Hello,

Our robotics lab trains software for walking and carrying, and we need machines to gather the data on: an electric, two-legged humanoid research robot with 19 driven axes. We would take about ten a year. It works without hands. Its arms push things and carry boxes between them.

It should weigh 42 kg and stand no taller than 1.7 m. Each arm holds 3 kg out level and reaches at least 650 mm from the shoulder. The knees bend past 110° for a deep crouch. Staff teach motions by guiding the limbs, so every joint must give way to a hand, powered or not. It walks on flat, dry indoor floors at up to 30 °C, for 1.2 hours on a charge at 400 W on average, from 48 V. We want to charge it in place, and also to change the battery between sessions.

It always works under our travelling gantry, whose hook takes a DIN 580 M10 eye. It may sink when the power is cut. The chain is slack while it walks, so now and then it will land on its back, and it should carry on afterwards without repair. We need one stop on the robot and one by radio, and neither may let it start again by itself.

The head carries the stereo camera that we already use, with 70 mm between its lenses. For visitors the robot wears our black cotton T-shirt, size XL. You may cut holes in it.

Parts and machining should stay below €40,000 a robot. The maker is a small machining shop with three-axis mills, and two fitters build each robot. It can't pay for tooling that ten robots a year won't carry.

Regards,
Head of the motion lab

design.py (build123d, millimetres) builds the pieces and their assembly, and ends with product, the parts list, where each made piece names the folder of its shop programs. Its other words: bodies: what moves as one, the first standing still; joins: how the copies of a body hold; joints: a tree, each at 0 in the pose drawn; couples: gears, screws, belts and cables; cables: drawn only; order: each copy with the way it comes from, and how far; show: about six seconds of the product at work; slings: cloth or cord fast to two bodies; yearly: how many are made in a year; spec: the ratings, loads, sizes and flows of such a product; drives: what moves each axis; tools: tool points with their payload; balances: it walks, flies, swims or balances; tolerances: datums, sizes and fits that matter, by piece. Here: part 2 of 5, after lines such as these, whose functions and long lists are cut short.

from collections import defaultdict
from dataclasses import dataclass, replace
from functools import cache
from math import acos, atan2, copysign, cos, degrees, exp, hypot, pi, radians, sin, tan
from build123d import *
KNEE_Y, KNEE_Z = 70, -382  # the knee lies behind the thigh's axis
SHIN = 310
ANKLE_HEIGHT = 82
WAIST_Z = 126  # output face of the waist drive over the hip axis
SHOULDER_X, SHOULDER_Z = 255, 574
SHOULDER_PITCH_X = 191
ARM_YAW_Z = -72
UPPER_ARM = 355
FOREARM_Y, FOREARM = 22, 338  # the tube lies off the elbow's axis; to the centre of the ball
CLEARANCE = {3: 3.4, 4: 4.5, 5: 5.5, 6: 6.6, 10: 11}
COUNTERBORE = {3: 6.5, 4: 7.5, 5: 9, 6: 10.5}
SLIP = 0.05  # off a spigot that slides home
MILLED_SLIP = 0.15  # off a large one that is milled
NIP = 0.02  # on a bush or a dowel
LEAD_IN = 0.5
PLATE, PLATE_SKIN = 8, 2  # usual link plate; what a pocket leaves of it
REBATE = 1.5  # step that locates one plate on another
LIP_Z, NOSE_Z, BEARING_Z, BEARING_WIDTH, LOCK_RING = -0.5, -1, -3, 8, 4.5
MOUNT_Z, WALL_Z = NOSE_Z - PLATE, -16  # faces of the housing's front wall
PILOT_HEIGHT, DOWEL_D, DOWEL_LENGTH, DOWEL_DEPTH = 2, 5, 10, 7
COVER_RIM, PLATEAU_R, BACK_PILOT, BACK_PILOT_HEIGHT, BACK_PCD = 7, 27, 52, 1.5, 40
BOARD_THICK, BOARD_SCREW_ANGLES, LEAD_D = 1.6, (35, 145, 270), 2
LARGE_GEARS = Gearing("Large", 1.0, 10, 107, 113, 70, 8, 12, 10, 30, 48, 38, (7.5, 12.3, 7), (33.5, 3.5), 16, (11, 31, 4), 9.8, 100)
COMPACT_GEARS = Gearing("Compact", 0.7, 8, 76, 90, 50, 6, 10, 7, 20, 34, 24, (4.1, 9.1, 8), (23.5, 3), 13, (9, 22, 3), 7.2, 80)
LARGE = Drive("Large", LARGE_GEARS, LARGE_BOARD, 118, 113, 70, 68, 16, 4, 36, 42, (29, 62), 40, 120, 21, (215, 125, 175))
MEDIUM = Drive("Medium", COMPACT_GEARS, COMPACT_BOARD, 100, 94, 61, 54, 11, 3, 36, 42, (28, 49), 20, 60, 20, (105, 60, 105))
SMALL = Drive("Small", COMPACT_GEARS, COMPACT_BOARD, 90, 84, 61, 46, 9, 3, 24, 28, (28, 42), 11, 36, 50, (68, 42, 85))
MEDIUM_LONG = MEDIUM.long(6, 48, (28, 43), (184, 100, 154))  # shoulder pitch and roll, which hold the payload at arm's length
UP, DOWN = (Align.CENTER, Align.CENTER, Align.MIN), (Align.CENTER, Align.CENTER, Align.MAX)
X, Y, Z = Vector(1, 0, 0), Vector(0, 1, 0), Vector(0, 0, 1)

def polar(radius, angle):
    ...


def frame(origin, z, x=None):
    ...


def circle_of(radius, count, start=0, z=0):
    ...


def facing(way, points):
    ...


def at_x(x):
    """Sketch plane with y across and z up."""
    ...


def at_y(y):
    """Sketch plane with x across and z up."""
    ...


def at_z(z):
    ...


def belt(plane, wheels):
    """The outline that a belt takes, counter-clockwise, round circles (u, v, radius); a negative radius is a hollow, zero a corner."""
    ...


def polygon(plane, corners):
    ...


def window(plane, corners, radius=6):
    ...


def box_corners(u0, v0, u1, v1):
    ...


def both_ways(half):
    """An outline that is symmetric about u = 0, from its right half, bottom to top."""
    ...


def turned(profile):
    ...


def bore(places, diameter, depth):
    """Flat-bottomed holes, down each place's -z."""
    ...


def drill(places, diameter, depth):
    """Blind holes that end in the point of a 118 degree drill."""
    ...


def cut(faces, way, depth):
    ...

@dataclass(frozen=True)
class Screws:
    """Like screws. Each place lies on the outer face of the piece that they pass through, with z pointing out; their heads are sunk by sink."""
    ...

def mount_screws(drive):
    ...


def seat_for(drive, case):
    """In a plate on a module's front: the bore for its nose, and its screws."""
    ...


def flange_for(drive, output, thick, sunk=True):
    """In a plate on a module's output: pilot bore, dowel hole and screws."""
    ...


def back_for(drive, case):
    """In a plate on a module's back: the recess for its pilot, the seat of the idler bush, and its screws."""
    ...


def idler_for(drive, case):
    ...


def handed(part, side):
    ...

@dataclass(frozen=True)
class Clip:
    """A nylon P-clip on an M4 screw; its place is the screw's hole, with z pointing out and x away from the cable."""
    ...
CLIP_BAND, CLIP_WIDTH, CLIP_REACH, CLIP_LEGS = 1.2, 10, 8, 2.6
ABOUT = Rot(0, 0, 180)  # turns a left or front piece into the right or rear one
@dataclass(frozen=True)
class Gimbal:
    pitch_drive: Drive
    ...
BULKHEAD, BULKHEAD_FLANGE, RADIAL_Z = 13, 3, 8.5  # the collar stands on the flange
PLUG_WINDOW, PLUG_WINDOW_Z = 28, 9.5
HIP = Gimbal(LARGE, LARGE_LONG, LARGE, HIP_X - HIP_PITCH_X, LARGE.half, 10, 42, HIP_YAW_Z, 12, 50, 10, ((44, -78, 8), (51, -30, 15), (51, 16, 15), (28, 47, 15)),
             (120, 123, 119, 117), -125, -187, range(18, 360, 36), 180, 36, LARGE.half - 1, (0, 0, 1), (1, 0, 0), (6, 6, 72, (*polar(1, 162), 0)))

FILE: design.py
SHOULDER = Gimbal(MEDIUM_LONG, MEDIUM_LONG, SMALL, SHOULDER_X - SHOULDER_PITCH_X, MEDIUM.half + MEDIUM_LONG.longer, 8, 36, ARM_YAW_Z, 11, 38, 8, ((32, -64, 8), (0, 0, 32)),
                  (96, 98, 95, 93), -90, -150, range(60, 360, 60), 0, 26, SMALL.half - 1, (-1, 0, 1), (-1, 0, 0), (10, 5, 90, X))  # no collar screw where the sleeve lies on it; under the sleeve
PAD_CLIP = Clip(6, frame((HIP.pad / 2 - HIP.reach, -12, HIP.pad_z), Z, -X))
OVER = Rot(0, 180, 0)


def pad_corners(gimbal):
    return [(3 - gimbal.reach, gimbal.pad_z - 3, 3), (3 - gimbal.reach, 3 - gimbal.pad_z, 3)]


def make_roll_bracket(gimbal):
    drive, front = gimbal.drive, at_y(1 - gimbal.front_y)
    with BuildPart() as bracket:
        extrude(belt(front, [(0, 0, drive.od / 2 - 2), *pad_corners(gimbal)]), PLATE, dir=Y)
        extrude(window(front, box_corners(-gimbal.reach, -gimbal.pad_z, gimbal.pad - gimbal.reach, gimbal.pad_z), 3), drive.length - 1, dir=Y)
        seat_for(drive, gimbal.roll_case)
        flange_for(gimbal.pitch_drive, gimbal.pitch_output, gimbal.pad, sunk=False)
        gimbal.stay_screws.tap()
        if gimbal is HIP:
            for screws in (PAD_CLIP.screws, across(PAD_CLIP.screws).at(OVER)):
                screws.tap()
    return bracket.part


def make_roll_stay(gimbal):
    plane, inner = at_y(gimbal.back_y - 1 - PLATE), gimbal.pad + 2 - gimbal.reach
    with BuildPart() as stay:
        extrude(belt(plane, [(0, 0, 30), *pad_corners(gimbal)]), PLATE, dir=Y)
        cut(window(plane, box_corners(inner, 14 - gimbal.pad_z, -31, gimbal.pad_z - 14), 7), Y, PLATE)
        back_for(gimbal.drive, gimbal.roll_case)
        gimbal.stay_screws.clear()
        gimbal.stay_clip.screws.tap(through=PLATE)
    return stay.part


def yoke_rebate(gimbal, way):
    cut(polygon(at_y(gimbal.yoke_y(way)), box_corners(-80, gimbal.yaw_z - 1, 80, gimbal.yaw_z + gimbal.base)), Y * way, REBATE)
    gimbal.yoke_screws(way).clear()


def make_yoke_front(gimbal):
    plane, hub = at_y(-gimbal.front_y), gimbal.drive.gearing.journal / 2 + 4
    with BuildPart() as plate:
        extrude(belt(plane, both_ways(list(gimbal.outline))), gimbal.front, dir=-Y)
        if gimbal is HIP:
            pocket = belt(plane, both_ways([(42, -60, 7), *[(u, v, r - 4) for u, v, r in gimbal.outline[1:]]]))
            cut(pocket - plane * Face(Wire.make_circle(hub)), -Y, gimbal.front - PLATE_SKIN)
        else:
            cut(window(plane, box_corners(-28, -55, 28, -hub - 3), 7), -Y, gimbal.front)
        flange_for(gimbal.drive, gimbal.roll_output, gimbal.front)
        yoke_rebate(gimbal, -1)
    return plate.part


def make_yoke_rear(gimbal):
    plane, top, foot = at_y(gimbal.back_y), gimbal.yaw_z + gimbal.base + 5, gimbal.base_x - 8
    with BuildPart() as plate:
        extrude(belt(plane, both_ways([(foot, gimbal.yaw_z + 8, 8), (0, 0, 19)])), PLATE, dir=Y)
        cut(belt(plane, both_ways([(foot - 11, top + 7, 7), (0, -27, 12)])), Y, PLATE)
        idler_for(gimbal.drive, gimbal.roll_case)
        yoke_rebate(gimbal, 1)
    return plate.part


def make_yoke_base(gimbal):
    plane, front, back, hub = at_z(gimbal.yaw_z), -gimbal.front_y - REBATE, gimbal.back_y + REBATE, gimbal.yaw_drive.gearing.journal / 2 + 4
    with BuildPart() as base:
        extrude(polygon(plane, box_corners(-gimbal.base_x, front, gimbal.base_x, back)), gimbal.base, dir=Z)
        cut([window(plane, box_corners(x0, front + 17, x1, back - 17), 8) for x0, x1 in ((-80, -hub), (hub, 80))], Z, gimbal.base)
        flange_for(gimbal.yaw_drive, gimbal.yaw_output, gimbal.base)
        gimbal.yoke_screws(-1).tap()
        gimbal.yoke_screws(1).tap()
    return base.part


def collar_profile(gimbal):
    (band, tube, inside, upper), top, nose = gimbal.collar, gimbal.yaw_z + NOSE_Z, gimbal.yaw_drive.gearing.nose
    end = gimbal.bulkhead_z + BULKHEAD_FLANGE
    return [(nose, top, 0.3), (nose + 21, top), (band, top - min(5, (band - nose - 21) / 2)), (band, gimbal.band_z), (tube, gimbal.band_z - 1), (tube, end, 0.3),
            (inside, end, LEAD_IN), (inside, gimbal.band_z - 5), (upper, gimbal.band_z - 3), (upper, top - PLATE), (nose, top - PLATE, LEAD_IN)]


def make_collar(gimbal):
    plug = gimbal.yaw_case * frame((gimbal.collar[1] / 2, 0, gimbal.yaw_drive.back + PLUG_WINDOW_Z), X)
    with BuildPart() as collar:
        revolve(turned(collar_profile(gimbal)), Axis.Z)
        mount_screws(gimbal.yaw_drive).at(gimbal.yaw_case).clear()
        for screws in (gimbal.collar_screws, gimbal.collar_clip_screw, across(gimbal.collar_clip_screw).at(ABOUT)):
            screws.clear()
        bore([plug], PLUG_WINDOW, 6)
        slot = polygon(at_z(gimbal.bulkhead_z), box_corners(gimbal.collar[2] / 2 - 2, -(DOWEL_D + SLIP) / 2, gimbal.collar[1], (DOWEL_D + SLIP) / 2))
        cut(Rot(0, 0, gimbal.key_angle) * slot, Z, RADIAL_Z + 2)
    return collar.part


def make_bulkhead(gimbal):
    plane, land, radius = at_z(gimbal.bulkhead_z), gimbal.plate_half - PLATE, (gimbal.collar[2] - MILLED_SLIP) / 2
    with BuildPart() as bulkhead:
        extrude(plane * Face(Wire.make_circle(radius)), BULKHEAD, dir=Z)
        extrude(plane * Face(Wire.make_circle(gimbal.collar[1] / 2)), BULKHEAD_FLANGE, dir=Z)
        cut(window(plane, box_corners(3 - land, 14 - radius, land - 3, radius - 14), 14), Z, BULKHEAD)
        for turn in (Pos(), ABOUT):
            cut(turn * polygon(plane, box_corners(land, -radius, radius + 5, radius)), Z, REBATE)
            gimbal.plate_screws.at(turn).clear()
            if gimbal is HIP:
                cut(turn * window(plane, box_corners(land + 6, -13, radius - 12, 13), 5), Z, BULKHEAD)
        for screws in (gimbal.collar_screws, gimbal.collar_clip_screw, across(gimbal.collar_clip_screw).at(ABOUT)):
            screws.tap()
        drill([gimbal.key], DOWEL_D - NIP, DOWEL_LENGTH)
    return bulkhead.part


# ---------------------------------------------------------------- thigh
THIGH_R, FACET_Z, THIGH_SEAM, THIGH_END = 61, -190, -253, -374
FACET_END_Y = -4  # the front facet falls back to this
THIGH_HALF = (50, 44)  # at the seam and at the knee
THIGH_SPLIT = 33  # between the front covers and the back cover
SKIN, POST_REACH = 2, 24  # wall of the printed covers; their longest screw post
KNEE = Pos(0, KNEE_Y, KNEE_Z)
KNEE_CASE = KNEE * frame((LARGE.half, 0, 0), X, (0, -1, 1))
KNEE_OUTPUT = frame((LARGE.half, 0, 0), X, -Z)
KNEE_PLATE_R, KNEE_PLATE = 58, 10
BAR_RIB, BAR_RIB_DEPTH, BAR_RIB_Z = 3, (10, 6), (-196, -216)  # behind the upper cover's bar: its depth at the root and at the tip; where it starts and is deepest
KNEE_BAND = (83, 0.7)  # radius and depth of the step in the lower cover's sides, round its screws
UPPER_COVER_SCREWS = Screws(4, 16, 10, 0, facing(X, [(HIP.plate_half + 10, y, THIGH_SEAM + 9) for y in (-18, 2, 22)]), "Button")
LOWER_COVER_SCREWS = Screws(4, 12, 6, 0, facing(X, [(HIP.plate_half + 6, KNEE_Y - 74 * sin(radians(a)), KNEE_Z + 74 * cos(radians(a))) for a in (36, 47, 58)]), "Button")
THIGH_BACK_SCREWS = Screws(4, 12, 4, 0, facing(Y, [(HIP.plate_half - PLATE / 2, 44, z) for z in (-222, -290)]), "Button")
THIGH_CABLE_Z, CABLE_WAY, CABLE_SLOT = -270, 16, 10  # the back covers' ways are open to their lower edges, so that they go on over the finished harness
THIGH_CLIP = Clip(6, frame((PLATE - HIP.plate_half, 31, THIGH_CABLE_Z - CLIP_REACH - 3), X, -Z))


def thigh_plate(x):
    plane, top = at_x(x), HIP.bulkhead_z + REBATE
    outline = [(HIP.plate_y, top, 0), (-HIP.plate_y, top, 0), (-27, THIGH_SEAM, 0), (19, -345, 22), (KNEE_Y, KNEE_Z, LARGE.od / 2), (50, -315.5, -10), (40, -204, 0)]
    with BuildPart() as plate:
        extrude(belt(plane, outline), PLATE, dir=X)
        cut([window(plane, [(-21, -236), (23, -236), (23, -206), (-25, -206)], 7), window(plane, [(-3, -312), (23, -312), (23, -252), (-17, -252)], 7)], X, PLATE)
    return plate.part


def make_thigh_outer_plate(side):
    with BuildPart() as plate:
        add(thigh_plate(HIP.plate_half - PLATE))
        seat_for(LARGE, KNEE_CASE)
        for screws in (HIP.plate_screws, THIGH_BACK_SCREWS):
            screws.tap()
        for screws in (UPPER_COVER_SCREWS, LOWER_COVER_SCREWS):
            screws.tap(through=PLATE)
    return handed(plate.part, side)


def make_thigh_inner_plate(side):
    with BuildPart() as plate:
        add(thigh_plate(-HIP.plate_half))
        back_for(LARGE, KNEE_CASE)
        bore([KNEE_CASE * p for p in circle_of(42, 8, 22.5, LARGE.back)], 24, PLATE)
        for screws in (HIP.plate_screws, THIGH_BACK_SCREWS):
            across(screws).tap()
        for screws in (UPPER_COVER_SCREWS, LOWER_COVER_SCREWS):
            across(screws).tap(through=PLATE)
        THIGH_CLIP.screws.tap(through=PLATE)
    return handed(plate.part, side)


def flipped(place):
    """The place mirrored in x = 0; its own y turns round, so that it stays a rotation."""
    plane = Plane(place)
    return frame(*[Vector(-v.X, v.Y, v.Z) for v in (plane.origin, plane.z_dir, plane.x_dir)])


def across(screws):
    return replace(screws, places=[flipped(p) for p in screws.places])


def facet(a, b, c, wall):
    """The plane through three points, seen counter-clockwise from outside, sunk by wall."""
    return Plane(origin=a, z_dir=(Vector(b) - Vector(a)).cross(Vector(c) - Vector(a))).offset(-wall)


def faceted(blank, facets, wall):
    """A body cut to flat facets; those off the middle are cut on both sides."""
    with BuildPart() as body:
        add(blank)
        for a, b, c in facets:
            split(bisect_by=facet(a, b, c, wall), keep=Keep.BOTTOM)
            if a[0] > 0 and b[0] > 0 and c[0] > 0:
                split(bisect_by=facet(*[(-x, y, z) for x, y, z in (a, c, b)], wall), keep=Keep.BOTTOM)
    return body.part


def facet_y(z):
    return -THIGH_R + (FACET_END_Y + THIGH_R) * (z - FACET_Z) / (THIGH_END - FACET_Z)


@cache
def thigh_skin(lower, wall):
    """The thigh's outer body above or below the seam; with wall, the room inside."""
    top, bottom = (THIGH_SEAM, THIGH_END) if lower else (HIP.bulkhead_z - 0.3, THIGH_SEAM + 0.3)
    (seam, knee), past = THIGH_HALF, bool(wall)
    facets = [((-9, -THIGH_R, FACET_Z), (0, FACET_END_Y, THIGH_END), (9, -THIGH_R, FACET_Z))]
    if lower:
        facets += [((seam, 0, top), (knee, 0, bottom), (knee, 9, bottom)), ((43, facet_y(top), top), (36, FACET_END_Y, bottom), (knee, FACET_END_Y + 8, bottom))]
    else:
        facets += [((THIGH_R, 0, FACET_Z), (seam, 0, THIGH_SEAM), (seam, 9, THIGH_SEAM))]
    return faceted(Solid.make_cylinder(THIGH_R - wall, top - bottom + 2 * past, at_z(bottom - past)), facets, wall)


def boss(screws, diameter=11):
    """Inside a printed cover: posts from the piece that it is screwed to, out to its skin."""
    return Part([p * Solid.make_cylinder(diameter / 2, screws.thick + POST_REACH) for p in screws.mouths])


def sink(screws):
    screws.clear()
    bore([p * Pos(0, 0, POST_REACH) for p in screws.places], COUNTERBORE[screws.d] + 1, POST_REACH)


def shell_of(outer, inner, patterns):
    """A cover's wall with its screw posts, which are left of the solid body when the room is taken out."""
    with BuildPart() as cover:
        add(outer)
        add(inner.cut(*[boss(s, 12) for s in patterns]), mode=Mode.SUBTRACT)
        for screws in patterns:
            sink(screws)
    return cover.part


def make_thigh_upper_cover():
    with BuildPart() as cover:
        add(shell_of(thigh_skin(False, 0), thigh_skin(False, SKIN), [UPPER_COVER_SCREWS, across(UPPER_COVER_SCREWS)]))
        split(bisect_by=at_y(THIGH_SPLIT), keep=Keep.TOP)
        for s in (-1, 1):  # the window with its tapered bar, open to the seam for the harness, and the slots in the sides
            cut(window(at_y(-20), [(s * x, z) for x, z in [(2, THIGH_SEAM - 6), (27, THIGH_SEAM - 6), (19, -212), (8, -212)]], 4), -Y, 50)
            cut(window(at_x(s * 42), box_corners(-22, -213, 26, -196), 4), X * s, 30)
        (start, root), tip = BAR_RIB_Z, THIGH_SEAM + 0.3
        rib = [(facet_y(z) + depth, z) for z, depth in [(start, 1), (tip, 1), (tip, BAR_RIB_DEPTH[1]), (root, BAR_RIB_DEPTH[0])]]
        extrude(at_x(0) * Face(Wire.make_polygon(rib)), BAR_RIB / 2, both=True)
    return cover.part


def make_thigh_lower_cover():
    with BuildPart() as cover:
        add(shell_of(thigh_skin(True, 0), thigh_skin(True, SKIN), [LOWER_COVER_SCREWS, across(LOWER_COVER_SCREWS)]))
        split(bisect_by=at_y(THIGH_SPLIT), keep=Keep.TOP)
        bore([KNEE * frame((THIGH_R, 0, 0), X)], 2 * KNEE_PLATE_R + 10, 2 * THIGH_R)
        for s in (-1, 1):
            band = KNEE * frame((s * (THIGH_HALF[1] - 1), 0, 0), X * s) * Solid.make_cylinder(KNEE_BAND[0], THIGH_R)
            add(band.cut(thigh_skin(True, KNEE_BAND[1])), mode=Mode.SUBTRACT)
    return cover.part


def cable_way(y, z, half):
    """Across a back cover, wide enough for a left and a right leg, with a slot down to the edge."""
    outline = [(CABLE_SLOT / 2, z - 90), (CABLE_SLOT / 2, z - CABLE_WAY / 2), (half, z - CABLE_WAY / 2), (half, z + CABLE_WAY / 2)]
    cut(window(at_y(y), both_ways(outline), 4), Y, 50)


def make_thigh_back_cover():
    patterns = [THIGH_BACK_SCREWS, across(THIGH_BACK_SCREWS)]
    with BuildPart() as cover:
        add(shell_of(thigh_skin(False, 0), thigh_skin(False, SKIN), patterns))
        add(shell_of(thigh_skin(True, 0), thigh_skin(True, SKIN), patterns).moved(Pos(0, 0, 0.3)))
        split(bisect_by=at_y(THIGH_SPLIT + 0.3), keep=Keep.BOTTOM)
        bore([KNEE * frame((THIGH_R, 0, 0), X)], 2 * KNEE_PLATE_R + 30, 2 * THIGH_R)
        cable_way(THIGH_SPLIT, THIGH_CABLE_Z, 34)
    return cover.part


# ---------------------------------------------------------------- shin
SHIN_BLOCK = (-72, -82, 14, -66)  # y and z, from and to
SHIN_TOP, SHIN_CREASE, SHIN_SEAM, SHIN_END = (-68, 7), (-86, -110), -172, (-53, -286)  # the cover's front line
SHIN_HALF = (43.5, 38)
SHIN_PANEL, SHIN_PANEL_Z = (36, 26, 0.7), -156  # sunk into the front
SHIN_BACK = ((17, -90), (44, -262))
SHIN_SPLIT = ((9, -90), (26, -262))
ANKLE = Pos(0, 0, -SHIN)
ANKLE_OUTPUT = frame((-MEDIUM.half, 0, 0), -X, -Z)
ANKLE_CASE = ANKLE * frame((-MEDIUM.half, 0, 0), -X, (0, *polar(1, 112.5)))  # the plug leans forward, to give its cable a wide bend
SHIN_PLATE_X = MEDIUM.half - 1
SHIN_PLATE_SCREWS = Screws(5, 20, SHIN_BLOCK[3] - SHIN_BLOCK[1] - REBATE, 5.2, facing(Z, [(SHIN_PLATE_X - PLATE / 2, y, SHIN_BLOCK[3]) for y in (-63, 5)]))
SHIN_UPPER_SCREWS = Screws(4, 12, 5, 0, facing(X, [(SHIN_PLATE_X + 5, y, SHIN_SEAM + 11) for y in (-50, -26, -2)]), "Button")
SHIN_LOWER_SCREWS = Screws(4, 8, 2.5, 0, facing(X, [(SHIN_PLATE_X + 2.5, y, -230) for y in (-38, 8)]), "Button")
SHIN_BACK_SCREWS = Screws(4, 12, 4, 0, facing(Y, [(SHIN_PLATE_X - PLATE / 2, 18, z) for z in (-135, -200)]), "Button")
SHIN_WINDOWS = [[(-55, -152), (-4, -152), (-4, -103), (-63, -103)], [(-46, -221), (-4, -221), (-4, -170), (-53, -170)], [(-42, -259), (1, -259), (1, -238), (-44, -238)]]
SHIN_CABLE_Z = -216
SHIN_CLIP = Clip(6, frame((SHIN_PLATE_X - PLATE, -2, SHIN_CABLE_Z - CLIP_REACH - 3), -X, -Z))


def knee_screws(way):
    thick = KNEE_PLATE if way > 0 else PLATE
    return Screws(6, 16, thick - REBATE, thick - REBATE - 4, facing(X * way, [(way * (LARGE.half + thick), y, -74) for y in (-50, -29, -8)]))


def knee_plate(way, hub):
    thick, plane = KNEE_PLATE if way > 0 else PLATE, at_x(way * LARGE.half)
    with BuildPart() as plate:
        extrude(belt(plane, [(0, 0, KNEE_PLATE_R), (-52, -74, 8), (6, -74, 8)]), thick, dir=X * way)
        cut(plane * Face(Wire.make_circle(KNEE_PLATE_R - 4), [Wire.make_circle(hub)]), X * way, thick - PLATE_SKIN)
        cut(polygon(plane, box_corners(-80, -90, 80, SHIN_BLOCK[3])), X * way, REBATE)
        knee_screws(way).clear()
    return plate.part


def make_knee_outer_plate(side):
    with BuildPart() as plate:
        add(knee_plate(1, LARGE_GEARS.journal / 2 + 4))
        flange_for(LARGE, KNEE_OUTPUT, KNEE_PLATE)
    return handed(plate.part, side)


def make_knee_inner_plate(side):
    with BuildPart() as plate:
        add(knee_plate(-1, 16))
        idler_for(LARGE, KNEE_OUTPUT)
    return handed(plate.part, side)


def make_shin_block():
    (y0, z0, y1, z1), half, land = SHIN_BLOCK, LARGE.half + REBATE, SHIN_PLATE_X - PLATE
    with BuildPart() as block:
        extrude(window(at_z(z0), box_corners(-half, y0, half, y1), 4), z1 - z0, dir=Z)
        cut(window(at_z(z0), box_corners(5 - land, y0 + 7, land - 5, y1 - 7), 9), Z, z1 - z0)
        for way, screws in ((1, SHIN_PLATE_SCREWS), (-1, across(SHIN_PLATE_SCREWS))):
            cut(polygon(at_z(z0), box_corners(way * land, y0 - 1, way * 50, y1 + 1)), Z, REBATE)
            screws.clear()
            knee_screws(way).tap()
    return block.part


def shin_plate(x, edge, side):
    plane, top = at_x(x), SHIN_BLOCK[1] + REBATE
    with BuildPart() as plate:
        extrude(belt(plane, [(14, top, 0), (-72, top, 0), (-50, -104, 20), (0, -SHIN, MEDIUM.od / 2 - 2), (24, -SHIN + 52.9, -10)]), PLATE, dir=X)
        cut([window(plane, corners, 8) for corners in SHIN_WINDOWS], X, PLATE)
        for screws in edge:
            screws.tap()
        for screws in side:
            screws.tap(through=PLATE)
    return plate.part


def make_shin_inner_plate(side):
    with BuildPart() as plate:
        add(shin_plate(-SHIN_PLATE_X, map(across, (SHIN_PLATE_SCREWS, SHIN_BACK_SCREWS)), map(across, (SHIN_UPPER_SCREWS, SHIN_LOWER_SCREWS))))
        seat_for(MEDIUM, ANKLE_CASE)
    return handed(plate.part, side)


def make_shin_outer_plate(side):
    with BuildPart() as plate:
        add(shin_plate(SHIN_PLATE_X - PLATE, (SHIN_PLATE_SCREWS, SHIN_BACK_SCREWS), (SHIN_UPPER_SCREWS, SHIN_LOWER_SCREWS, SHIN_CLIP.screws)))
        back_for(MEDIUM, ANKLE_CASE)
        bore([ANKLE_CASE * p for p in circle_of(37, 8, 22.5, MEDIUM.back)], 16, PLATE)
    return handed(plate.part, side)


@cache
def shin_skin(wall):
    (wide, narrow), past = SHIN_HALF, bool(wall)
    line = lambda a, b: ((-9, *a), (0, *b), (9, *a))
    facets = [line(SHIN_TOP, SHIN_CREASE), line(SHIN_CREASE, SHIN_END), line(*SHIN_BACK[::-1]), ((wide, *SHIN_CREASE), (narrow, *SHIN_END), (wide, 15, -75))]
    blank = Solid.make_box(2 * (wide - wall), 200, SHIN_TOP[1] - SHIN_END[1] + 2 * past, Plane((wall - wide, -100, SHIN_END[1] - past)))
    return faceted(blank, facets, wall)


def shin_shell(patterns, front):
    (y0, z0), (y1, z1) = SHIN_SPLIT
    with BuildPart() as cover:
        add(shell_of(shin_skin(0), shin_skin(SKIN), patterns + [across(s) for s in patterns]))
        split(bisect_by=facet((-9, y0, z0), (0, y1, z1), (9, y0, z0), 0 if front else 0.3), keep=Keep.TOP if front else Keep.BOTTOM)
        cut(belt(at_x(-50), [(0, 0, KNEE_PLATE_R + 4), (-66, -76, 8), (30, -76, 8)]), X, 100)  # clear of the knee plates
        bore([ANKLE * frame((s * 50, 0, 0), X * s) for s in (-1, 1)], 140, 50 - SHIN_PLATE_X - 0.5)  # clear of the foot's lugs
        bore([ANKLE * frame((50, 0, 0), X)], MEDIUM.od + 6, 100)
    return cover.part


def make_shin_upper_cover():
    (y0, z0), (y1, z1), (width, height, depth) = SHIN_CREASE, SHIN_END, SHIN_PANEL
    front = Plane(origin=(0, y0 + (y1 - y0) * (SHIN_PANEL_Z - z0) / (z1 - z0), SHIN_PANEL_Z), x_dir=X, z_dir=(0, z1 - z0, y0 - y1))
    with BuildPart() as cover:
        add(shin_shell([SHIN_UPPER_SCREWS], True))
        split(bisect_by=at_z(SHIN_SEAM + 0.3), keep=Keep.TOP)
        cut(window(front, box_corners(-width / 2, -height / 2, width / 2, height / 2), 2), -front.z_dir, depth)
    return cover.part


def make_shin_lower_cover():
    with BuildPart() as cover:
        add(shin_shell([SHIN_LOWER_SCREWS], True))
        split(bisect_by=at_z(SHIN_SEAM), keep=Keep.BOTTOM)
    return cover.part


def make_shin_back_cover():
    with BuildPart() as cover:
        add(shin_shell([SHIN_BACK_SCREWS], False))
        cable_way(SHIN_SPLIT[0][0], SHIN_CABLE_Z, 25)
    return cover.part


# ---------------------------------------------------------------- foot
TOE, HEEL, SOLE_R = -148, 98, 24
FOOT_TOP, FOOT_PLATE = -54, 10
LUG_Y = (-82, 41)
SOLE_KEY = 2.5
SOLE_POCKETS = [(-17, -138, 17, -74), (-17, -66, 17, 46), (-17, 54, 17, 90)]  # they key the bonded sole
LAND_POCKETS = [(x, y, x + 10, y + 29) for x in (-31, 21) for y in (-51, -8)]  # from below, between the lugs' screws
LUG_SCREWS = Screws(5, 12, PLATE, 5, facing(X, [(MEDIUM.half + PLATE, y, FOOT_TOP - FOOT_PLATE / 2) for y in (-58, -15, 28)]))
INSTEP = [(-79, FOOT_TOP), (-40, FOOT_TOP), (-50, -33), (-62, -33)]  # y and z of the wedge between the lugs, ahead of the drum
INSTEP_SCREWS = Screws(4, 16, 10, 0, facing(Z, [(x, -70, FOOT_TOP + 10) for x in (-13, 13)]))


def lug(way):
    plane, bottom = at_x(way * MEDIUM.half), FOOT_TOP - FOOT_PLATE - 1.5
    with BuildPart() as part:
        extrude(belt(plane, [(0, 0, 28), (LUG_Y[0] + 5, bottom + 5, 5), (LUG_Y[1] - 5, bottom + 5, 5)]), PLATE, dir=X * way)
        cut(belt(plane, [(-54, -45, 5.5), (27, -45, 5.5), (25, -30, 5.5), (0, 0, -31), (-33, -22, 5.5)]), X * way, PLATE - PLATE_SKIN)
        (LUG_SCREWS if way > 0 else across(LUG_SCREWS)).clear()
    return part.part


def make_inner_lug(side):
    with BuildPart() as part:
        add(lug(-1))
        flange_for(MEDIUM, ANKLE_OUTPUT, PLATE)
    return handed(part.part, side)


def make_outer_lug(side):
    with BuildPart() as part:
        add(lug(1))
        idler_for(MEDIUM, ANKLE_OUTPUT)
    return handed(part.part, side)


def make_foot_plate():
    plane, wide = at_z(FOOT_TOP - FOOT_PLATE), MEDIUM.half
    outline = [(SOLE_R - 8, TOE + 8, 8), (SOLE_R + 10, LUG_Y[0] - 22, -10), (wide - 6, LUG_Y[0] + 2, 6), (wide - 6, LUG_Y[1] - 2, 6), (SOLE_R + 10, LUG_Y[1] + 22, -10), (SOLE_R - 8, HEEL - 8, 8)]
    with BuildPart() as plate:
        extrude(belt(plane, both_ways(outline)), FOOT_PLATE, dir=Z)
        cut([window(plane, box_corners(*pocket), 7) for pocket in SOLE_POCKETS], Z, FOOT_PLATE - PLATE_SKIN)
        cut([window(plane, box_corners(*pocket), 4.5) for pocket in LAND_POCKETS], Z, FOOT_PLATE - PLATE_SKIN)
        LUG_SCREWS.tap()
        across(LUG_SCREWS).tap()
        INSTEP_SCREWS.tap(through=FOOT_PLATE)
    return plate.part


def make_instep_cover():
    half = MEDIUM.half - 0.5
    with BuildPart() as cover:
        extrude(window(at_x(-half), INSTEP, 1), 2 * half, dir=X)
        cut(polygon(at_x(SKIN - half), [(-64, FOOT_TOP), (-42, FOOT_TOP), (-51, -35), (-61, -35), (-64, -39)]), X, 2 * (half - SKIN))  # hollow
        sink(INSTEP_SCREWS)
    return cover.part


def make_sole():
    top = FOOT_TOP - FOOT_PLATE
    with BuildPart() as sole:
        with BuildSketch(at_y(TOE)):
            with Locations((0, SOLE_R - ANKLE_HEIGHT)):
                Circle(SOLE_R)
        extrude(amount=HEEL - TOE, dir=Y)
        fillet(sole.edges().filter_by(GeomType.CIRCLE), 10)
        split(bisect_by=at_z(top), keep=Keep.BOTTOM)
        extrude([window(at_z(top), box_corners(x0 + 0.2, y0 + 0.2, x1 - 0.2, y1 - 0.2), 6.8) for x0, y0, x1, y1 in SOLE_POCKETS], SOLE_KEY, dir=Z)
    return sole.part


# ---------------------------------------------------------------- arm
ELBOW = Pos(0, 0, -UPPER_ARM)
ELBOW_CASE = ELBOW * frame((-SMALL.half, 0, 0), -X, Z)
ELBOW_OUTPUT = frame((-SMALL.half, 0, 0), -X, -Z)
DISC_R, TAIL, TAIL_HALF = 54, 4, 17
ROOT_D, ROOT_BORES, ROOT_Z = 78, (62, 55), (-50, -80, -104, -138)  # top, end of the flats, the tube's end, end of the spigot
ROOT_HOLLOW = 52
TUBE_D, TUBE_WALL, TUBE_END = 67, 1.5, -286
TUBE_PLAY = 0.4  # a drawn tube's bore varies
BALL_R, BAND_WIDTH = 44, 12
FOREARM_AXIS = Pos(0, FOREARM_Y, 0)  # root, tube, band and ball are drawn about it
TAIL_SCREWS = {way: Screws(4, 10, TAIL, 0, facing(X * way, [(way * (SMALL.half + TAIL), y, z) for y in (-10, 10) for z in zs]), "Button") for way, zs in ((1, (-62,)), (-1, (-62, -75)))}
TAIL_PIN_D = 4
TAIL_PINS = facing(-X, [(-SMALL.half - TAIL, 0, z) for z in (-57, -79)])  # they carry the elbow's torque into the forearm
TUBE_SCREWS = Screws(4, 8, TUBE_WALL + TUBE_PLAY / 2, 0, [frame((*polar(TUBE_D / 2, a), -130), (*polar(1, a), 0)) for a in (-30, 30, 150, 210)], "Button")


def arm_plate(x, screws, radius):
    plane, top = at_x(x), SHOULDER.bulkhead_z + REBATE
    with BuildPart() as plate:
        extrude(belt(plane, both_ways([(0, -UPPER_ARM, radius), (32, -UPPER_ARM + radius + 2.7, -12), (SHOULDER.plate_y, top, 0)])), PLATE, dir=X)
        cut([window(plane, box_corners(-14, z - 58, 14, z), 8) for z in (top - 20, top - 86)], X, PLATE)
        screws.tap()
    return plate.part


def make_arm_inner_plate():
    with BuildPart() as plate:
        add(arm_plate(-SHOULDER.plate_half, across(SHOULDER.plate_screws), SMALL.od / 2 + 2))
        seat_for(SMALL, ELBOW_CASE)
    return plate.part


def make_arm_outer_plate():
    with BuildPart() as plate:
        add(arm_plate(SHOULDER.plate_half - PLATE, SHOULDER.plate_screws, BACK_PILOT / 2 + 4))  # behind the elbow's disc
        back_for(SMALL, ELBOW_CASE)
    return plate.part


def elbow_disc(way, hub):
    plane, screws = at_x(way * SMALL.half), TAIL_SCREWS[way].at(FOREARM_AXIS)
    end = min(p.position.Z for p in screws.places) - (7 if way > 0 else 10)
    with BuildPart() as disc:
        extrude(belt(plane, [(0, 0, DISC_R), (FOREARM_Y - TAIL_HALF - 6, -60.2, -6), (FOREARM_Y - TAIL_HALF + 7, end + 7, 7), (FOREARM_Y + TAIL_HALF - 7, end + 7, 7), (FOREARM_Y + TAIL_HALF + 6, -40, -6)]), TAIL, dir=X * way)
        extrude(plane * Face(Wire.make_circle(DISC_R)), PLATE, dir=X * way)
        cut(plane * Face(Wire.make_circle(DISC_R - 5), [Wire.make_circle(hub)]), X * way, PLATE - PLATE_SKIN)
        screws.clear()
    return disc.part


def make_elbow_inner_disc(side):
    with BuildPart() as disc:
        add(elbow_disc(-1, COMPACT_GEARS.journal / 2 + 4))
        flange_for(SMALL, ELBOW_OUTPUT, PLATE)
        bore([FOREARM_AXIS * p for p in TAIL_PINS], TAIL_PIN_D - NIP, TAIL)
    return handed(disc.part, side)


def make_elbow_outer_disc(side):
    with BuildPart() as disc:
        add(elbow_disc(1, 15))
        idler_for(SMALL, ELBOW_OUTPUT)
    return handed(disc.part, side)


def root_profile():
    (top, flats, tube, end), spigot = ROOT_Z, TUBE_D - 2 * TUBE_WALL - TUBE_PLAY
    wide, narrow = ROOT_BORES
    return [(wide, top, LEAD_IN), (ROOT_D, top, 1), (ROOT_D, flats), (TUBE_D, tube), (spigot, tube), (spigot, end, 1), (narrow, end, LEAD_IN), (narrow, tube + 5), (wide, tube + 5)]

def make_forearm_root():
    with BuildPart() as root:
        revolve(turned(root_profile()), Axis.Z)
        with BuildSketch(at_z(ROOT_Z[0])) as hollow:  # between the flats the wall is as thin as at them
            Circle(SMALL.half)
            Rectangle(ROOT_HOLLOW, ROOT_D, mode=Mode.INTERSECT)
            fillet(hollow.vertices(), 7)
        extrude(amount=ROOT_Z[1] - ROOT_Z[0], mode=Mode.SUBTRACT)
        for way, screws in TAIL_SCREWS.items():
            cut(polygon(at_x(way * SMALL.half), box_corners(-30, ROOT_Z[2], 30, 0)), X * way, 10)
            screws.tap(through=12)
        bore(TAIL_PINS, TAIL_PIN_D - NIP, 12)
        TUBE_SCREWS.tap(through=6)
    return root.part


def make_forearm_tube():
    with BuildPart() as tube:
        revolve(turned([(TUBE_D - 2 * TUBE_WALL, ROOT_Z[2]), (TUBE_D, ROOT_Z[2]), (TUBE_D, TUBE_END), (TUBE_D - 2 * TUBE_WALL, TUBE_END)]), Axis.Z)
        TUBE_SCREWS.clear()
    return tube.part


def make_hand_ball():
    spigot, wall, neck = TUBE_D / 2 - TUBE_WALL - 0.15, 2.5, 50
    with BuildPart() as ball:
        with BuildSketch(Plane.XZ):
            with BuildLine():
                for radius, sunk in ((BALL_R, 0), (BALL_R - wall, wall)):
                    shoulder = Vector(polar(radius, 90 - neck)) + Vector(0, -FOREARM)
                    ThreePointArc((0, -FOREARM - radius), (radius, -FOREARM), shoulder)
                    Line(shoulder, (TUBE_D / 2 - 2 * sunk, TUBE_END - 12 - sunk))
                Polyline((TUBE_D / 2, TUBE_END - 12), (TUBE_D / 2, TUBE_END), (spigot, TUBE_END), (spigot, TUBE_END + 21), (spigot - 1, TUBE_END + 22), (TUBE_D / 2 - 2 * wall, TUBE_END + 22), (TUBE_D / 2 - 2 * wall, TUBE_END - 12 - wall))
                Line((0, -FOREARM - BALL_R), (0, wall - FOREARM - BALL_R))
            make_face()
        revolve(axis=Axis.Z)
    return ball.part


def make_wrist_band():
    with BuildPart() as band:
        revolve(turned([(TUBE_D + 0.2, TUBE_END), (TUBE_D + 3.2, TUBE_END, 0.4), (TUBE_D + 3.2, TUBE_END + BAND_WIDTH, 0.4), (TUBE_D + 0.2, TUBE_END + BAND_WIDTH)]), Axis.Z)
    return band.part


# ---------------------------------------------------------------- trunk, under the shirt
TRUNK_Y, TRUNK_PLATE = 54, 3
BASE_X, BASE = 70, 11
TRAY_Z, TRAY_LIP = 316, 9
BEAM_Z, BEAM_X, TONGUE = 624, 191, (25, 88)
SHOULDER_PLATE_X = SHOULDER_PITCH_X + MOUNT_Z
TRUNK_OUTLINE = [(70, WAIST_Z - 0.5), (82, 270), (BEAM_X, 496), (BEAM_X, BEAM_Z + PLATE + 0.5)]
BATTERY, BATTERY_SEAT, BATTERY_PAD = (134, 94, 176), 6, (120, 36, 4)  # the pad is squeezed to 3
EYE_Y = 72
NECK_Z, NECK_PLATE, NECK_SPACER = 652, 8, 20
COMPUTER, COMPUTER_Z = (104, 92, 36), 552
POWER_BOARD, POWER_Z, POWER_SPACER = (-65, -40, 65, 68), 440, 6  # its corners
CONTACTOR_AT, CONVERTER_AT, RADIO_AT = (-48, 0), (20, -16), (20, 32)
GUARD_BULGE, BELLY_BULGE, GUARD_WALL = 27, 15, 1.6
VENT, VENT_XS = (4, 44), range(-36, 37, 9)  # air comes in at the hem and through the guards, and leaves at the neck
STOP_Z, STOP_NUT, SWITCH_X, SWITCH_Z, CHARGE_Z = 570, (16, 20, 4), 17, 530, 484
SWITCH_NUT, CHARGE_NUT = (19, 22, 3, 0), (16.08, 18, 2, 2)  # bore, across flats, height, z of the underside
PANEL, PANEL_X, PANEL_Z = 3, 38, (466, 594)  # thick patch of the back guard under the buttons and the charge socket
GATE, GATE_PAD, GATE_PAD_ZS = 2, (60, 20, 4), (150, 302)  # the pads are squeezed to 3 against the battery
BRACE_X, BRACE_NODES, BRACE_FOOT, BRACE_CROTCH = 70, range(336, 607, 90), (11, 12), 4.5  # nodes at the back and the front in turn; depth and height of a foot
SKID_X, SKID_ZS = BRACE_X + PLATE / 2, (BRACE_NODES[2], BEAM_Z + PLATE / 2)  # each skid stands on a node of the brace and on the shoulder beam
SKID, SKID_BAR, SKID_FOOT, SKID_Y, SKID_SLOT = 10, 12, 9, 118, (14, 524, 624)  # it reaches 7 behind the stop button; width, bottom and top of its slots in guard and shirt
FAN, FAN_DEPTH, FAN_PITCH, FAN_BORE, FAN_HUB = 60, 15, 50, 57, 29
GRILLE, GRILLE_SLOTS = 11, [(-21, 36), (-7, 56), (7, 56), (21, 36)]  # width of a slot; their x and length
CAMERA_WAY = (-37, 16)  # y and diameter
RESISTOR, RESISTOR_HOLES = (50, 15, 16), [(-19.85, -10.7), (19.85, 10.7)]
CONVERTER, RADIO = (44, 24), (30, 18)  # depth, height

WAIST_OUTPUT = frame((0, 0, WAIST_Z), Z, -Y)
SHOULDER_PITCH_CASE = frame((SHOULDER_PITCH_X, 0, SHOULDER_Z), X, -Z)
TRUNK_FRONT = -TRUNK_Y - TRUNK_PLATE
TRAY_TOP = TRAY_Z + PLATE


def trunk_screws(points):
    return Screws(4, 10, TRUNK_PLATE, 0, facing(-Y, [(s * x, TRUNK_FRONT, z) for x, z in points for s in (-1, 1)]), "Button")


BASE_SCREWS = trunk_screws([(22, WAIST_Z + 6), (60, WAIST_Z + 6)])
TRAY_SCREWS = trunk_screws([(22, TRAY_Z + PLATE / 2), (60, TRAY_Z + PLATE / 2)])
BRACE_SCREWS = {front: Screws(5, 12, TRUNK_PLATE, 0, facing(-Y, [(s * SKID_X, TRUNK_FRONT, z) for z in zs for s in (-1, 1)])) for front, zs in ((True, BRACE_NODES[1::2]), (False, BRACE_NODES[:1]))}
SKID_SCREWS = [Screws(d, 20, SKID_FOOT + TRUNK_PLATE, 0, facing(Y, [(s * SKID_X, SKID_FOOT - TRUNK_FRONT, z) for s in (-1, 1)])) for d, z in zip((5, 4), SKID_ZS)]  # into the braces, into the beam
SIDE_SCREWS = trunk_screws([(SHOULDER_PLATE_X + PLATE / 2, z) for z in (SHOULDER_Z - 46, SHOULDER_Z + 36)])
BEAM_SCREWS = trunk_screws([(44, BEAM_Z + PLATE / 2), (116, BEAM_Z + PLATE / 2)])
BEAM_END_SCREWS = Screws(4, 12, PLATE, 4.4, facing(Z, [(SHOULDER_PLATE_X + PLATE / 2, y, BEAM_Z + PLATE) for y in (-36, 36)]))
NECK_SCREWS = Screws(4, 35, PLATE + NECK_SPACER, 0, facing(-Z, [(x, y, BEAM_Z) for x in (-44, 44) for y in (-8, 16)]))
CHEST_SCREWS = Screws(4, 8, 4, 0, facing(-Y, [(s * x, TRUNK_FRONT - 4, z) for x, z in ((108, 366), (156, 604)) for s in (-1, 1)]), "Button")
PANEL_SCREWS = Screws(4, 8, 4, 0, facing(-Y, [(s * 52, TRUNK_FRONT - 4, 604) for s in (-1, 1)]), "Button")  # of the back guard, between the skids
BELLY_SCREWS = Screws(4, 8, 4, 0, facing(-Y, [(s * 48, TRUNK_FRONT - 4, 162) for s in (-1, 1)]), "Button")
BELLY_TOP_SCREWS = Screws(4, 20, BELLY_BULGE, 0, facing(-Y, [(s * 62, TRUNK_FRONT - BELLY_BULGE, 300) for s in (-1, 1)]), "Button")
BELLY_CLIPS = [Clip(7, frame(p.position, Y, (copysign(1, -p.position.X), 0, 2))) for p in BELLY_TOP_SCREWS.at(ABOUT).places]  # the leg feeds flex only below these, on the guard's smooth back
COMPUTER_SCREWS = Screws(3, 8, TRUNK_PLATE, 0, facing(-Y, [(x, TRUNK_FRONT, COMPUTER_Z + z) for x in (-43, 43) for z in (-37, 37)]))
POWER_PLACE = frame((0, TRUNK_Y - POWER_SPACER, POWER_Z), -Y, X)
OUTLETS = {"battery": (-16, -29), "contactor": (-38, -29), "left leg": (50, -14), "right leg": (-50, -14), "left arm": (50, 16), "right arm": (-50, 16),
           "converter": (-40, 33), "coil": (-24, 33), "radio stop": (-10, 33), "stop button": (10, 33), "computer": (34, 33),
           "brake resistor": (22, -12), "charge": (-52, 47), "mirror contact": (-4, 46), "start button": (12, 58), "stop signal": (36, 46)}  # on the power board
POWER_HOLES = [(x, y) for x in (-60, 0, 60) for y in (-35, 35)] + [(x, 63) for x in (-40, 40)]
POWER_SCREWS = Screws(3, 12, BOARD_THICK + POWER_SPACER, 0, [POWER_PLACE * Pos(x, y, BOARD_THICK) for x, y in POWER_HOLES])
CONTACTOR_SCREWS = Screws(4, 10, 6, 0, facing(Z, [(CONTACTOR_AT[0], y, TRAY_TOP + 6) for y in (-28, 28)]), "Button")
CONVERTER_SCREWS = Screws(3, 8, 4, 0, facing(Z, [(CONVERTER_AT[0] + x, CONVERTER_AT[1], TRAY_TOP + 4) for x in (-34, 34)]))
RADIO_SCREWS = Screws(3, 8, 4, 0, facing(Z, [(RADIO_AT[0] + x, RADIO_AT[1], TRAY_TOP + 4) for x in (-34, 34)]))
STOP_PLACE, SWITCH_PLACE, START_PLACE, CHARGE_PLACE = [frame((x, -TRUNK_FRONT + GUARD_BULGE, z), Y, X) for x, z in ((0, STOP_Z), (-SWITCH_X, SWITCH_Z), (SWITCH_X, SWITCH_Z), (0, CHARGE_Z))]
COMPUTER_FAN, NECK_FAN = frame((0, COMPUTER[2] - TRUNK_Y, COMPUTER_Z), Y, X), frame((0, 8, BEAM_Z), -Z, X)  # their outlet faces
FAN_LEADS = (("red", 1), ("black", -1))  # side by side
FAN_SCREWS = Screws(4, 20, FAN_DEPTH, 0, circle_of(FAN_PITCH / 2 ** 0.5, 4, 45, FAN_DEPTH))
RESISTOR_PLACE = frame((0, -TRUNK_Y, 402), Y, X)
RESISTOR_SCREWS = Screws(3, 6, 2.5, 0, [Pos(*xy, 2.5) for xy in RESISTOR_HOLES])
GATE_SCREWS = Screws(4, 8, GATE, 0, facing(-X, [(-BASE_X - GATE, y, z) for y in (-35, 0, 35) for z in (WAIST_Z + BASE / 2, TRAY_Z + PLATE / 2)]), "Button")
TRUNK_CLIPS = [Clip(d, frame((x, TRUNK_Y, z), -Y, way)) for d, x, z, way in  # legs, arms, inertial sensor
               ((7, 98, 352, -X), (7, -98, 352, X), (5, 152, 512, Z), (5, -152, 512, Z), (4, -86, 330, X))]


def battery_track(z):
    """The battery slides in sideways between two lips."""
    return polygon(at_z(z), box_corners(-BASE_X - 1, -BATTERY[1] / 2 - 0.5, BASE_X + 1, BATTERY[1] / 2 + 0.5))


def make_trunk_base():
    plane = at_z(WAIST_Z)
    with BuildPart() as base:
        extrude(window(plane, box_corners(-BASE_X, -TRUNK_Y, BASE_X, TRUNK_Y), 3), BASE + BATTERY_SEAT, dir=Z)
        cut(battery_track(WAIST_Z + BASE), Z, BATTERY_SEAT)
        flange_for(MEDIUM, WAIST_OUTPUT, BASE)
        for turn in (Pos(), ABOUT):
            cut(turn * belt(plane, [(51, -34, 7), (51, 34, 7), (22, 34, 7), (0, 0, -29), (22, -34, 7)]), Z, BASE)
            BASE_SCREWS.at(turn).tap()
            GATE_SCREWS.at(turn).tap()
    return base.part


def make_battery_gate():
    """One on each side: a crossed shear panel between base and tray, which also shuts the battery in."""
    plane, (low, high), half = at_x(-BASE_X), GATE_PAD_ZS, TRUNK_Y - 0.5
    middle, rise = (low + high) / 2, (high - low - GATE_PAD[1]) / 2 - 1
    with BuildPart() as gate:
        extrude(window(plane, box_corners(-half, WAIST_Z, half, TRAY_TOP + 2), 4), GATE, dir=-X)
        for s in (-1, 1):
            cut([window(plane, [(0, middle + s * 10), (-37, middle + s * rise), (37, middle + s * rise)], 5),
                 window(plane, [(s * 7, middle), (s * 43, middle - rise + 11), (s * 43, middle + rise - 11)], 5)], -X, GATE)
        GATE_SCREWS.clear()
    return gate.part


def make_trunk_brace():
    """A zigzag between the trunk plates, which makes each side of the chest a truss."""
    (depth, height), (first, second, third, last) = BRACE_FOOT, BRACE_NODES
    foot = lambda s, z: [(s * (TRUNK_Y - 1), z + k * s * (height / 2 - 1), 1) for k in (-1, 1)]
    crotch = lambda s, z: (s * (TRUNK_Y - depth - BRACE_CROTCH), z, -BRACE_CROTCH)
    heel = lambda s, z: (s * (TRUNK_Y - depth + 3), z - s * (height / 2 - 4), 4)
    outline = [heel(1, first), *foot(1, first), crotch(-1, second), *foot(1, third), heel(-1, last), *foot(-1, last), crotch(1, third), *foot(-1, second)]
    with BuildPart() as brace:
        extrude(belt(at_x(BRACE_X), outline), PLATE, dir=X)
        for screws in (BRACE_SCREWS[True], BRACE_SCREWS[False].at(ABOUT), SKID_SCREWS[0]):
            screws.tap(through=2 * depth)
    return brace.part


def make_crash_skid():
    """A bow on each side of the stop button. In a backward fall the two land first, and take the blow into the braces and the shoulder beam."""
    (low, high), sole, top = SKID_ZS, -TRUNK_FRONT, SKID_FOOT - TRUNK_FRONT
    ends, bends, radius = (low - 7, high + 4.5), (low + 42, high - 32), 20
    back = [(SKID_Y - radius, z, radius) for z in bends]
    outline = [(sole, ends[0], 0), (top, ends[0], 0), (top + 4, low + 6, -4), *back, (top + 4, high - 4.5, -4), (top, ends[1], 0), (sole, ends[1], 0)]
    arch = [(sole - 12, low + 14, 4), *[(y, z, r - SKID_BAR) for y, z, r in back], (sole - 12, high - 21, 4)]
    with BuildPart() as skid:
        extrude(belt(at_x(SKID_X - SKID / 2), outline), SKID, dir=X)
        cut(belt(at_x(SKID_X - SKID / 2), arch), X, SKID)
        for screws in SKID_SCREWS:
            screws.clear()
    return skid.part


def skid_slots(y, top):
    width, bottom, _ = SKID_SLOT
    return [window(at_y(y), box_corners(s * SKID_X - width / 2, bottom, s * SKID_X + width / 2, top), 4) for s in (-1, 1)]


def make_battery_tray():
    plane = at_z(TRAY_TOP)
    with BuildPart() as tray:
        extrude(window(plane, box_corners(-BASE_X, -TRUNK_Y, BASE_X, TRUNK_Y), 3), PLATE + TRAY_LIP, dir=-Z)
        cut(battery_track(TRAY_Z), -Z, TRAY_LIP)
        cut([window(plane, box_corners(-42, -41, -20, 41), 7), window(plane, box_corners(-8, -41, 48, 41), 7)], -Z, PLATE)
        for turn in (Pos(), ABOUT):
            TRAY_SCREWS.at(turn).tap()
            GATE_SCREWS.at(turn).tap()
        for screws in (CONTACTOR_SCREWS, CONVERTER_SCREWS, RADIO_SCREWS):
            screws.tap(through=PLATE)
    return tray.part


def make_shoulder_plate():
    plane = at_x(SHOULDER_PLATE_X)
    with BuildPart() as plate:
        extrude(window(plane, box_corners(-TRUNK_Y, SHOULDER_Z - 56, TRUNK_Y, BEAM_Z), 2), PLATE, dir=X)
        seat_for(MEDIUM, SHOULDER_PITCH_CASE)
        BEAM_END_SCREWS.tap()
        for turn in (Pos(), ABOUT):
            SIDE_SCREWS.at(turn).tap()
    return plate.part


def make_shoulder_beam():
    plane, (half, end) = at_z(BEAM_Z), TONGUE
    with BuildPart() as beam:
        extrude(belt(plane, both_ways([(BEAM_X - 2, 2 - TRUNK_Y, 2), (BEAM_X - 2, TRUNK_Y - 2, 2), (half + 6, TRUNK_Y + 6, -6), (half - 12, end - 12, 12)])), PLATE, dir=Z)
        cut([window(plane, [(s * x, y) for x, y in box_corners(*corners)], 10) for corners in ((54, -47, 112, 41), (120, -47, 178, 47)) for s in (-1, 1)], Z, PLATE)
        cut([window(Plane(NECK_FAN), box_corners(x - GRILLE / 2, -length / 2, x + GRILLE / 2, length / 2), 5) for x, length in GRILLE_SLOTS], Z, PLATE)
        FAN_SCREWS.at(NECK_FAN).tap(through=PLATE)
        bore([Pos(0, CAMERA_WAY[0], BEAM_Z + PLATE)], CAMERA_WAY[1], PLATE)
        bore([Pos(0, EYE_Y, BEAM_Z + PLATE)], CLEARANCE[10], PLATE)
        NECK_SCREWS.clear()
        SKID_SCREWS[1].tap()
        for turn in (Pos(), ABOUT):
            BEAM_SCREWS.at(turn).tap()
            BEAM_END_SCREWS.at(turn).clear()
    return beam.part


def make_trunk_plate(front):
    plane = at_y(-TRUNK_Y)
    notch = [] if front else [(TONGUE[0] + 8, BEAM_Z + PLATE + 0.5), (TONGUE[0] + 8, BEAM_Z - 14)]
    windows = [both_ways([(40, 148), (54, 306)]), both_ways([(62, 330), (62, 384)]), both_ways([(62, 420), (62, 490 if front else 466)]), both_ways([(32, 500), (32, 596)])]
    sides = [box_corners(50, 524, 67, 596), [(84, 384), (109, 384), (168, 504), (84, 504)], [(84, 520), (174, 520), (174, 590), (140, 590), (140, 616), (84, 616)]]
    with BuildPart() as plate:
        extrude(window(plane, both_ways(TRUNK_OUTLINE + notch), 4), TRUNK_PLATE, dir=-Y)
        cut([window(plane, corners, 8) for corners in windows + sides + [[(-x, z) for x, z in corners] for corners in sides]], -Y, TRUNK_PLATE)
        for screws in (BASE_SCREWS, TRAY_SCREWS, BRACE_SCREWS[front], SIDE_SCREWS, BEAM_SCREWS):
            screws.clear()
        for screws in (CHEST_SCREWS, BELLY_SCREWS, BELLY_TOP_SCREWS):
            screws.tap(through=TRUNK_PLATE)
        if front:
            COMPUTER_SCREWS.clear()
            RESISTOR_SCREWS.at(RESISTOR_PLACE).tap(through=TRUNK_PLATE)
        else:
            for screws in (POWER_SCREWS, *[clip.screws for clip in TRUNK_CLIPS]):
                screws.at(ABOUT).tap(through=TRUNK_PLATE)
            PANEL_SCREWS.tap(through=TRUNK_PLATE)
            for screws in SKID_SCREWS:
                screws.at(ABOUT).clear()
    return plate.part


def guard(half, corner, patterns, bulge, vent_z):
    """A crowned tray on a trunk plate, with a row of air slots."""
    with BuildPart() as outline:
        extrude(window(at_y(TRUNK_FRONT), both_ways(half), corner), bulge, dir=-Y)
        fillet(outline.faces().sort_by(Axis.Y)[0].edges(), bulge - 4)
    with BuildPart() as room:
        extrude(offset(window(at_y(TRUNK_FRONT), both_ways(half), corner), -GUARD_WALL, mode=Mode.PRIVATE), bulge - GUARD_WALL, dir=-Y)
        fillet(room.faces().sort_by(Axis.Y)[0].edges(), bulge - 4 - GUARD_WALL)
    with BuildPart() as tray:
        add(outline.part)
        add(room.part.cut(*[p * Solid.make_cylinder(6, bulge) for screws in patterns for p in screws.mouths]), mode=Mode.SUBTRACT)
        for screws in patterns:
            bore(screws.places, 5, screws.thick)  # wide, as a print strays
            bore([p * Pos(0, 0, bulge) for p in screws.places], 9, bulge)
        cut([window(at_y(TRUNK_FRONT), box_corners(x - VENT[0] / 2, vent_z, x + VENT[0] / 2, vent_z + VENT[1]), 1.5) for x in VENT_XS], -Y, bulge)
    return tray.part


CHEST_OUTLINE, CHEST_CORNER, CHEST_VENT_Z = [(116, 346), (176, 470), (176, 620)], 24, 374
BELLY_OUTLINE, BELLY_CORNER, BELLY_VENT_Z = [(74, 142), (84.5, 269), (121, 345)], 12, 186  # 2.5 outside the plate's edge
SKIRT_ZS = (156, 324)  # between these the belly guard's wall runs on over that edge, so that no cable can touch it


def make_chest_guard():
    return guard(CHEST_OUTLINE, CHEST_CORNER, [CHEST_SCREWS], GUARD_BULGE, CHEST_VENT_Z)


def make_back_guard():
    with BuildPart() as back:
        add(guard(CHEST_OUTLINE, CHEST_CORNER, [CHEST_SCREWS, PANEL_SCREWS], GUARD_BULGE, CHEST_VENT_Z))
        inside = at_y(TRUNK_FRONT - GUARD_BULGE + 1)
        extrude(window(inside, box_corners(-PANEL_X, PANEL_Z[0], PANEL_X, PANEL_Z[1]), 2), PANEL - 1, dir=Y)
        extrude([polygon(inside, box_corners(s * (PANEL_X - 3), PANEL_Z[0] + 2, s * (PANEL_X - 1), PANEL_Z[1] - 2)) for s in (-1, 1)], GUARD_BULGE - 1, dir=Y)  # they take a slap on the stop button to the plate
        bore([ABOUT * STOP_PLACE, ABOUT * CHARGE_PLACE], 16.2, PANEL)  # 16 mm panel holes
        bore([ABOUT * SWITCH_PLACE, ABOUT * START_PLACE], 19.2, PANEL)  # 19 mm panel holes
        cut(window(at_y(TRUNK_FRONT), box_corners(-16, BEAM_Z - 16, 16, BEAM_Z + 4), 4), -Y, GUARD_BULGE)  # clear of the eye's nut
        cut(skid_slots(TRUNK_FRONT, BEAM_Z + PLATE), -Y, GUARD_BULGE)
    return back.part


def make_belly_guard():
    rim = window(at_y(TRUNK_FRONT), both_ways(BELLY_OUTLINE), BELLY_CORNER)
    sides = (rim - offset(rim, -GUARD_WALL)) & polygon(at_y(TRUNK_FRONT), box_corners(-BEAM_X, SKIRT_ZS[0], BEAM_X, SKIRT_ZS[1]))
    with BuildPart() as belly:
        add(guard(BELLY_OUTLINE, BELLY_CORNER, [BELLY_SCREWS, BELLY_TOP_SCREWS], BELLY_BULGE, BELLY_VENT_Z))
        extrude(sides.faces(), TRUNK_PLATE, dir=Y)
    return belly.part


def make_power_board():
    with BuildPart() as bare:
        extrude(window(Plane.XY, box_corners(*POWER_BOARD), 3), BOARD_THICK, dir=Z)
        bore([Pos(x, y, BOARD_THICK) for x, y in POWER_HOLES], 3.2, BOARD_THICK)
    return bare.part


def make_computer():
    width, height, depth = COMPUTER
    with BuildPart() as computer:
        extrude(window(at_y(-TRUNK_Y), box_corners(-width / 2, COMPUTER_Z - height / 2, width / 2, COMPUTER_Z + height / 2), 5), depth, dir=Y)
        with Locations(*[(x, depth - TRUNK_Y, COMPUTER_Z) for x in range(-40, 41, 8) if abs(abs(x) - FAN_PITCH / 2) > 4]):
            Box(4, 16, height, mode=Mode.SUBTRACT)  # cooling fins
        bore(COMPUTER_SCREWS.mouths, 3, 8)
        bore(FAN_SCREWS.at(COMPUTER_FAN).mouths, 4, 8)
    return computer.part


def make_fan_frame():
    """It blows toward -z."""
    with BuildPart() as fan:
        with BuildSketch():
            RectangleRounded(FAN, FAN, 4)
            Circle(FAN_BORE / 2, mode=Mode.SUBTRACT)
        extrude(amount=FAN_DEPTH)
        with BuildSketch():
            Circle(FAN_HUB / 2)
            with PolarLocations(FAN_BORE / 4, 4, 45):
                Rectangle(FAN / 2, 2.5)
        extrude(amount=2)
        Cylinder(4, 9, align=UP)
        bore(FAN_SCREWS.places, 4.3, FAN_DEPTH)
    return fan.part


def make_fan_rotor():
    with BuildPart() as rotor:
        revolve(turned([(8.1, 2.5), (FAN_HUB, 2.5), (FAN_HUB, FAN_DEPTH - 0.5, 1), (0, FAN_DEPTH - 0.5), (0, 9), (8.1, 9)]), Axis.Z)
        with Locations(*[Rot(0, 0, 360 * k / 7) * Pos((FAN_HUB + FAN_BORE) / 4 - 2, 0, 8.5) * Rot(45, 0, 0) for k in range(7)]):
            Box((FAN_BORE - FAN_HUB) / 2 + 1, 13, 1)
    return rotor.part


def make_brake_resistor():
    length, width, height = RESISTOR
    with BuildPart() as resistor:
        extrude(window(at_x(-length / 2), box_corners(-width / 2, 0, width / 2, height), 1), length, dir=X)
        with Locations(*RESISTOR_HOLES):
            Box(10, 9, RESISTOR_SCREWS.thick, align=UP)
        with Locations(frame((0, 0, height / 2), X)):
            Cylinder(1.2, length + 20)  # terminals
        RESISTOR_SCREWS.clear()
    return resistor.part


def make_charge_socket():
    """GX16"""
    with BuildPart() as socket:
        revolve(turned([(0, -7.5), (16, -7.5), (16, -2.5), (19, -2.5), (19, 0), (16, 0), (16, 11.5, 0.5), (13.2, 11.5), (13.2, 2), (0, 2)]), Axis.Z)
        with Locations((-3.8, 0, -12), (3.8, 0, -12)):
            Cylinder(1, 21.5, align=UP)
    return socket.part


def make_contactor():
    with BuildPart() as contactor:
        with BuildSketch(at_z(TRAY_TOP)):
            with Locations(CONTACTOR_AT):
                SlotOverall(68, 20, rotation=90)
        extrude(amount=CONTACTOR_SCREWS.thick)
        with Locations((*CONTACTOR_AT, TRAY_TOP)):
            Cylinder(20, 48, align=UP)
            with Locations((0, -9), (0, 9)):
                Cylinder(2.5, 58, align=UP)  # studs
        CONTACTOR_SCREWS.clear()
    return contactor.part


def make_flanged_case(depth, height):
    """A potted unit with two ears, about its own middle."""
    with BuildPart() as case:
        extrude(window(Plane.XY, box_corners(-39, -6, 39, 6), 4), 4, dir=Z)
        extrude(window(Plane.XY, box_corners(-29, -depth / 2, 29, depth / 2), 3), height, dir=Z)
        bore([Pos(x, 0, 4) for x in (-34, 34)], CLEARANCE[3], 4)
    return case.part


def make_eye_bolt():
    """DIN 580 M10"""
    with BuildPart() as bolt:
        revolve(turned([(0, -17), (10, -17, 0.9), (10, 0), (25, 0), (25, 3.6), (5.6, 8), (0, 8)]), Axis.Z)
        with Locations(Location((0, 0, 22.5), (90, 0, 0))):
            Torus(17.5, 5)
    return bolt.part


def make_eye_nut():
    """ISO 4032 M10"""
    with BuildPart() as nut:
        with BuildSketch():
            RegularPolygon(8, 6, major_radius=False)
        extrude(amount=8.4)
        revolve(turned([(10, 0), (16, 0), (18.5, 1), (18.5, 7.4), (16, 8.4), (10, 8.4)]), Axis.Z, mode=Mode.INTERSECT)
    return nut.part


def make_stop_button_body():
    with BuildPart() as body:
        revolve(turned([(0, -9.5), (16, -9.5), (16, 0), (20, 0), (20, 5, 1), (13.4, 5), (13.4, 0), (0, 0)]), Axis.Z)
    return body.part


def make_stop_button_head():
    with BuildPart() as head:
        with Locations((0, 0, 13)):
            Cylinder(15, 14, align=UP)
        fillet(head.edges().group_by(Axis.Z)[-1], 7)
        with Locations((0, 0, 4.2)):
            Cylinder(6.55, 10, align=UP)
    return head.part


def make_stop_button_contacts():
    with BuildPart() as contacts:
        extrude(window(at_z(-9.5), box_corners(-10, -10, 10, 10), 2), 18.5, dir=-Z)
        with Locations((0, 0, -28)):
            with GridLocations(8.8, 13.3, 2, 2):
                Box(2.8, 0.5, 6, align=DOWN)
    return contacts.part


def make_switch_body():
    with BuildPart() as body:
        revolve(turned([(0, -30), (17, -30), (17, -16), (19, -16), (19, 0), (22, 0), (22, 2, 0.8), (14.7, 2), (14.7, -3.1), (0, -3.1)]), Axis.Z)
        with Locations(*[(x, 0, -30) for x in (-4.75, 0, 4.75)]):
            Box(0.5, 2.8, 7, align=DOWN)
    return body.part


def make_switch_button():
    with BuildPart() as button:
        revolve(turned([(0, -0.5), (14.5, -0.5), (14.5, 2.3, 0.25), (0, 2.3)]), Axis.Z)
    return button.part


def make_panel_nut(d, flats, height, z):
    with BuildPart() as nut:
        with BuildSketch(at_z(z)):
            RegularPolygon(flats / 2, 6, major_radius=False)
            Circle(d / 2, mode=Mode.SUBTRACT)
        extrude(amount=height)
    return nut.part


# ---------------------------------------------------------------- head
HEAD_X, HEAD_Z, FACE_Y, HEAD_SEAM, HEAD_BACK = 67, NECK_Z + NECK_PLATE, -76, -60, 52
LENS_X, LENS_Z, LENS_D, BEZEL_D, BEZEL = 35, 696, 26, 46, 7
LAMP_Z, LAMP_D = 723, 24
HEAD_ROWS = [(HEAD_SEAM, HEAD_X, HEAD_Z, 746), (-20, HEAD_X, HEAD_Z, 752), (4, HEAD_X, HEAD_Z, 752), (HEAD_BACK, 58, 694, 740)]  # y, half width, bottom, top
HEAD_RIBS, RIB_WIDTH, RIB_Z, RIB_STEP = range(-52, 9, 12), 5, (679, 722), (2, 4.5, 1.5)  # from front to back each stands further out, and its bottom and top are higher
HEAD_RIDGES = [(-50, 749.5), (-34, 752)]  # y and top
EAR_X, EAR_Y, EAR_Z, EAR_D = 90, 24, 720, 20
HEAD_SCREWS = Screws(3, 12, NECK_PLATE, 0, facing(-Z, [(x, y, NECK_Z) for x in (-30, 30) for y in (-48, -6)]))
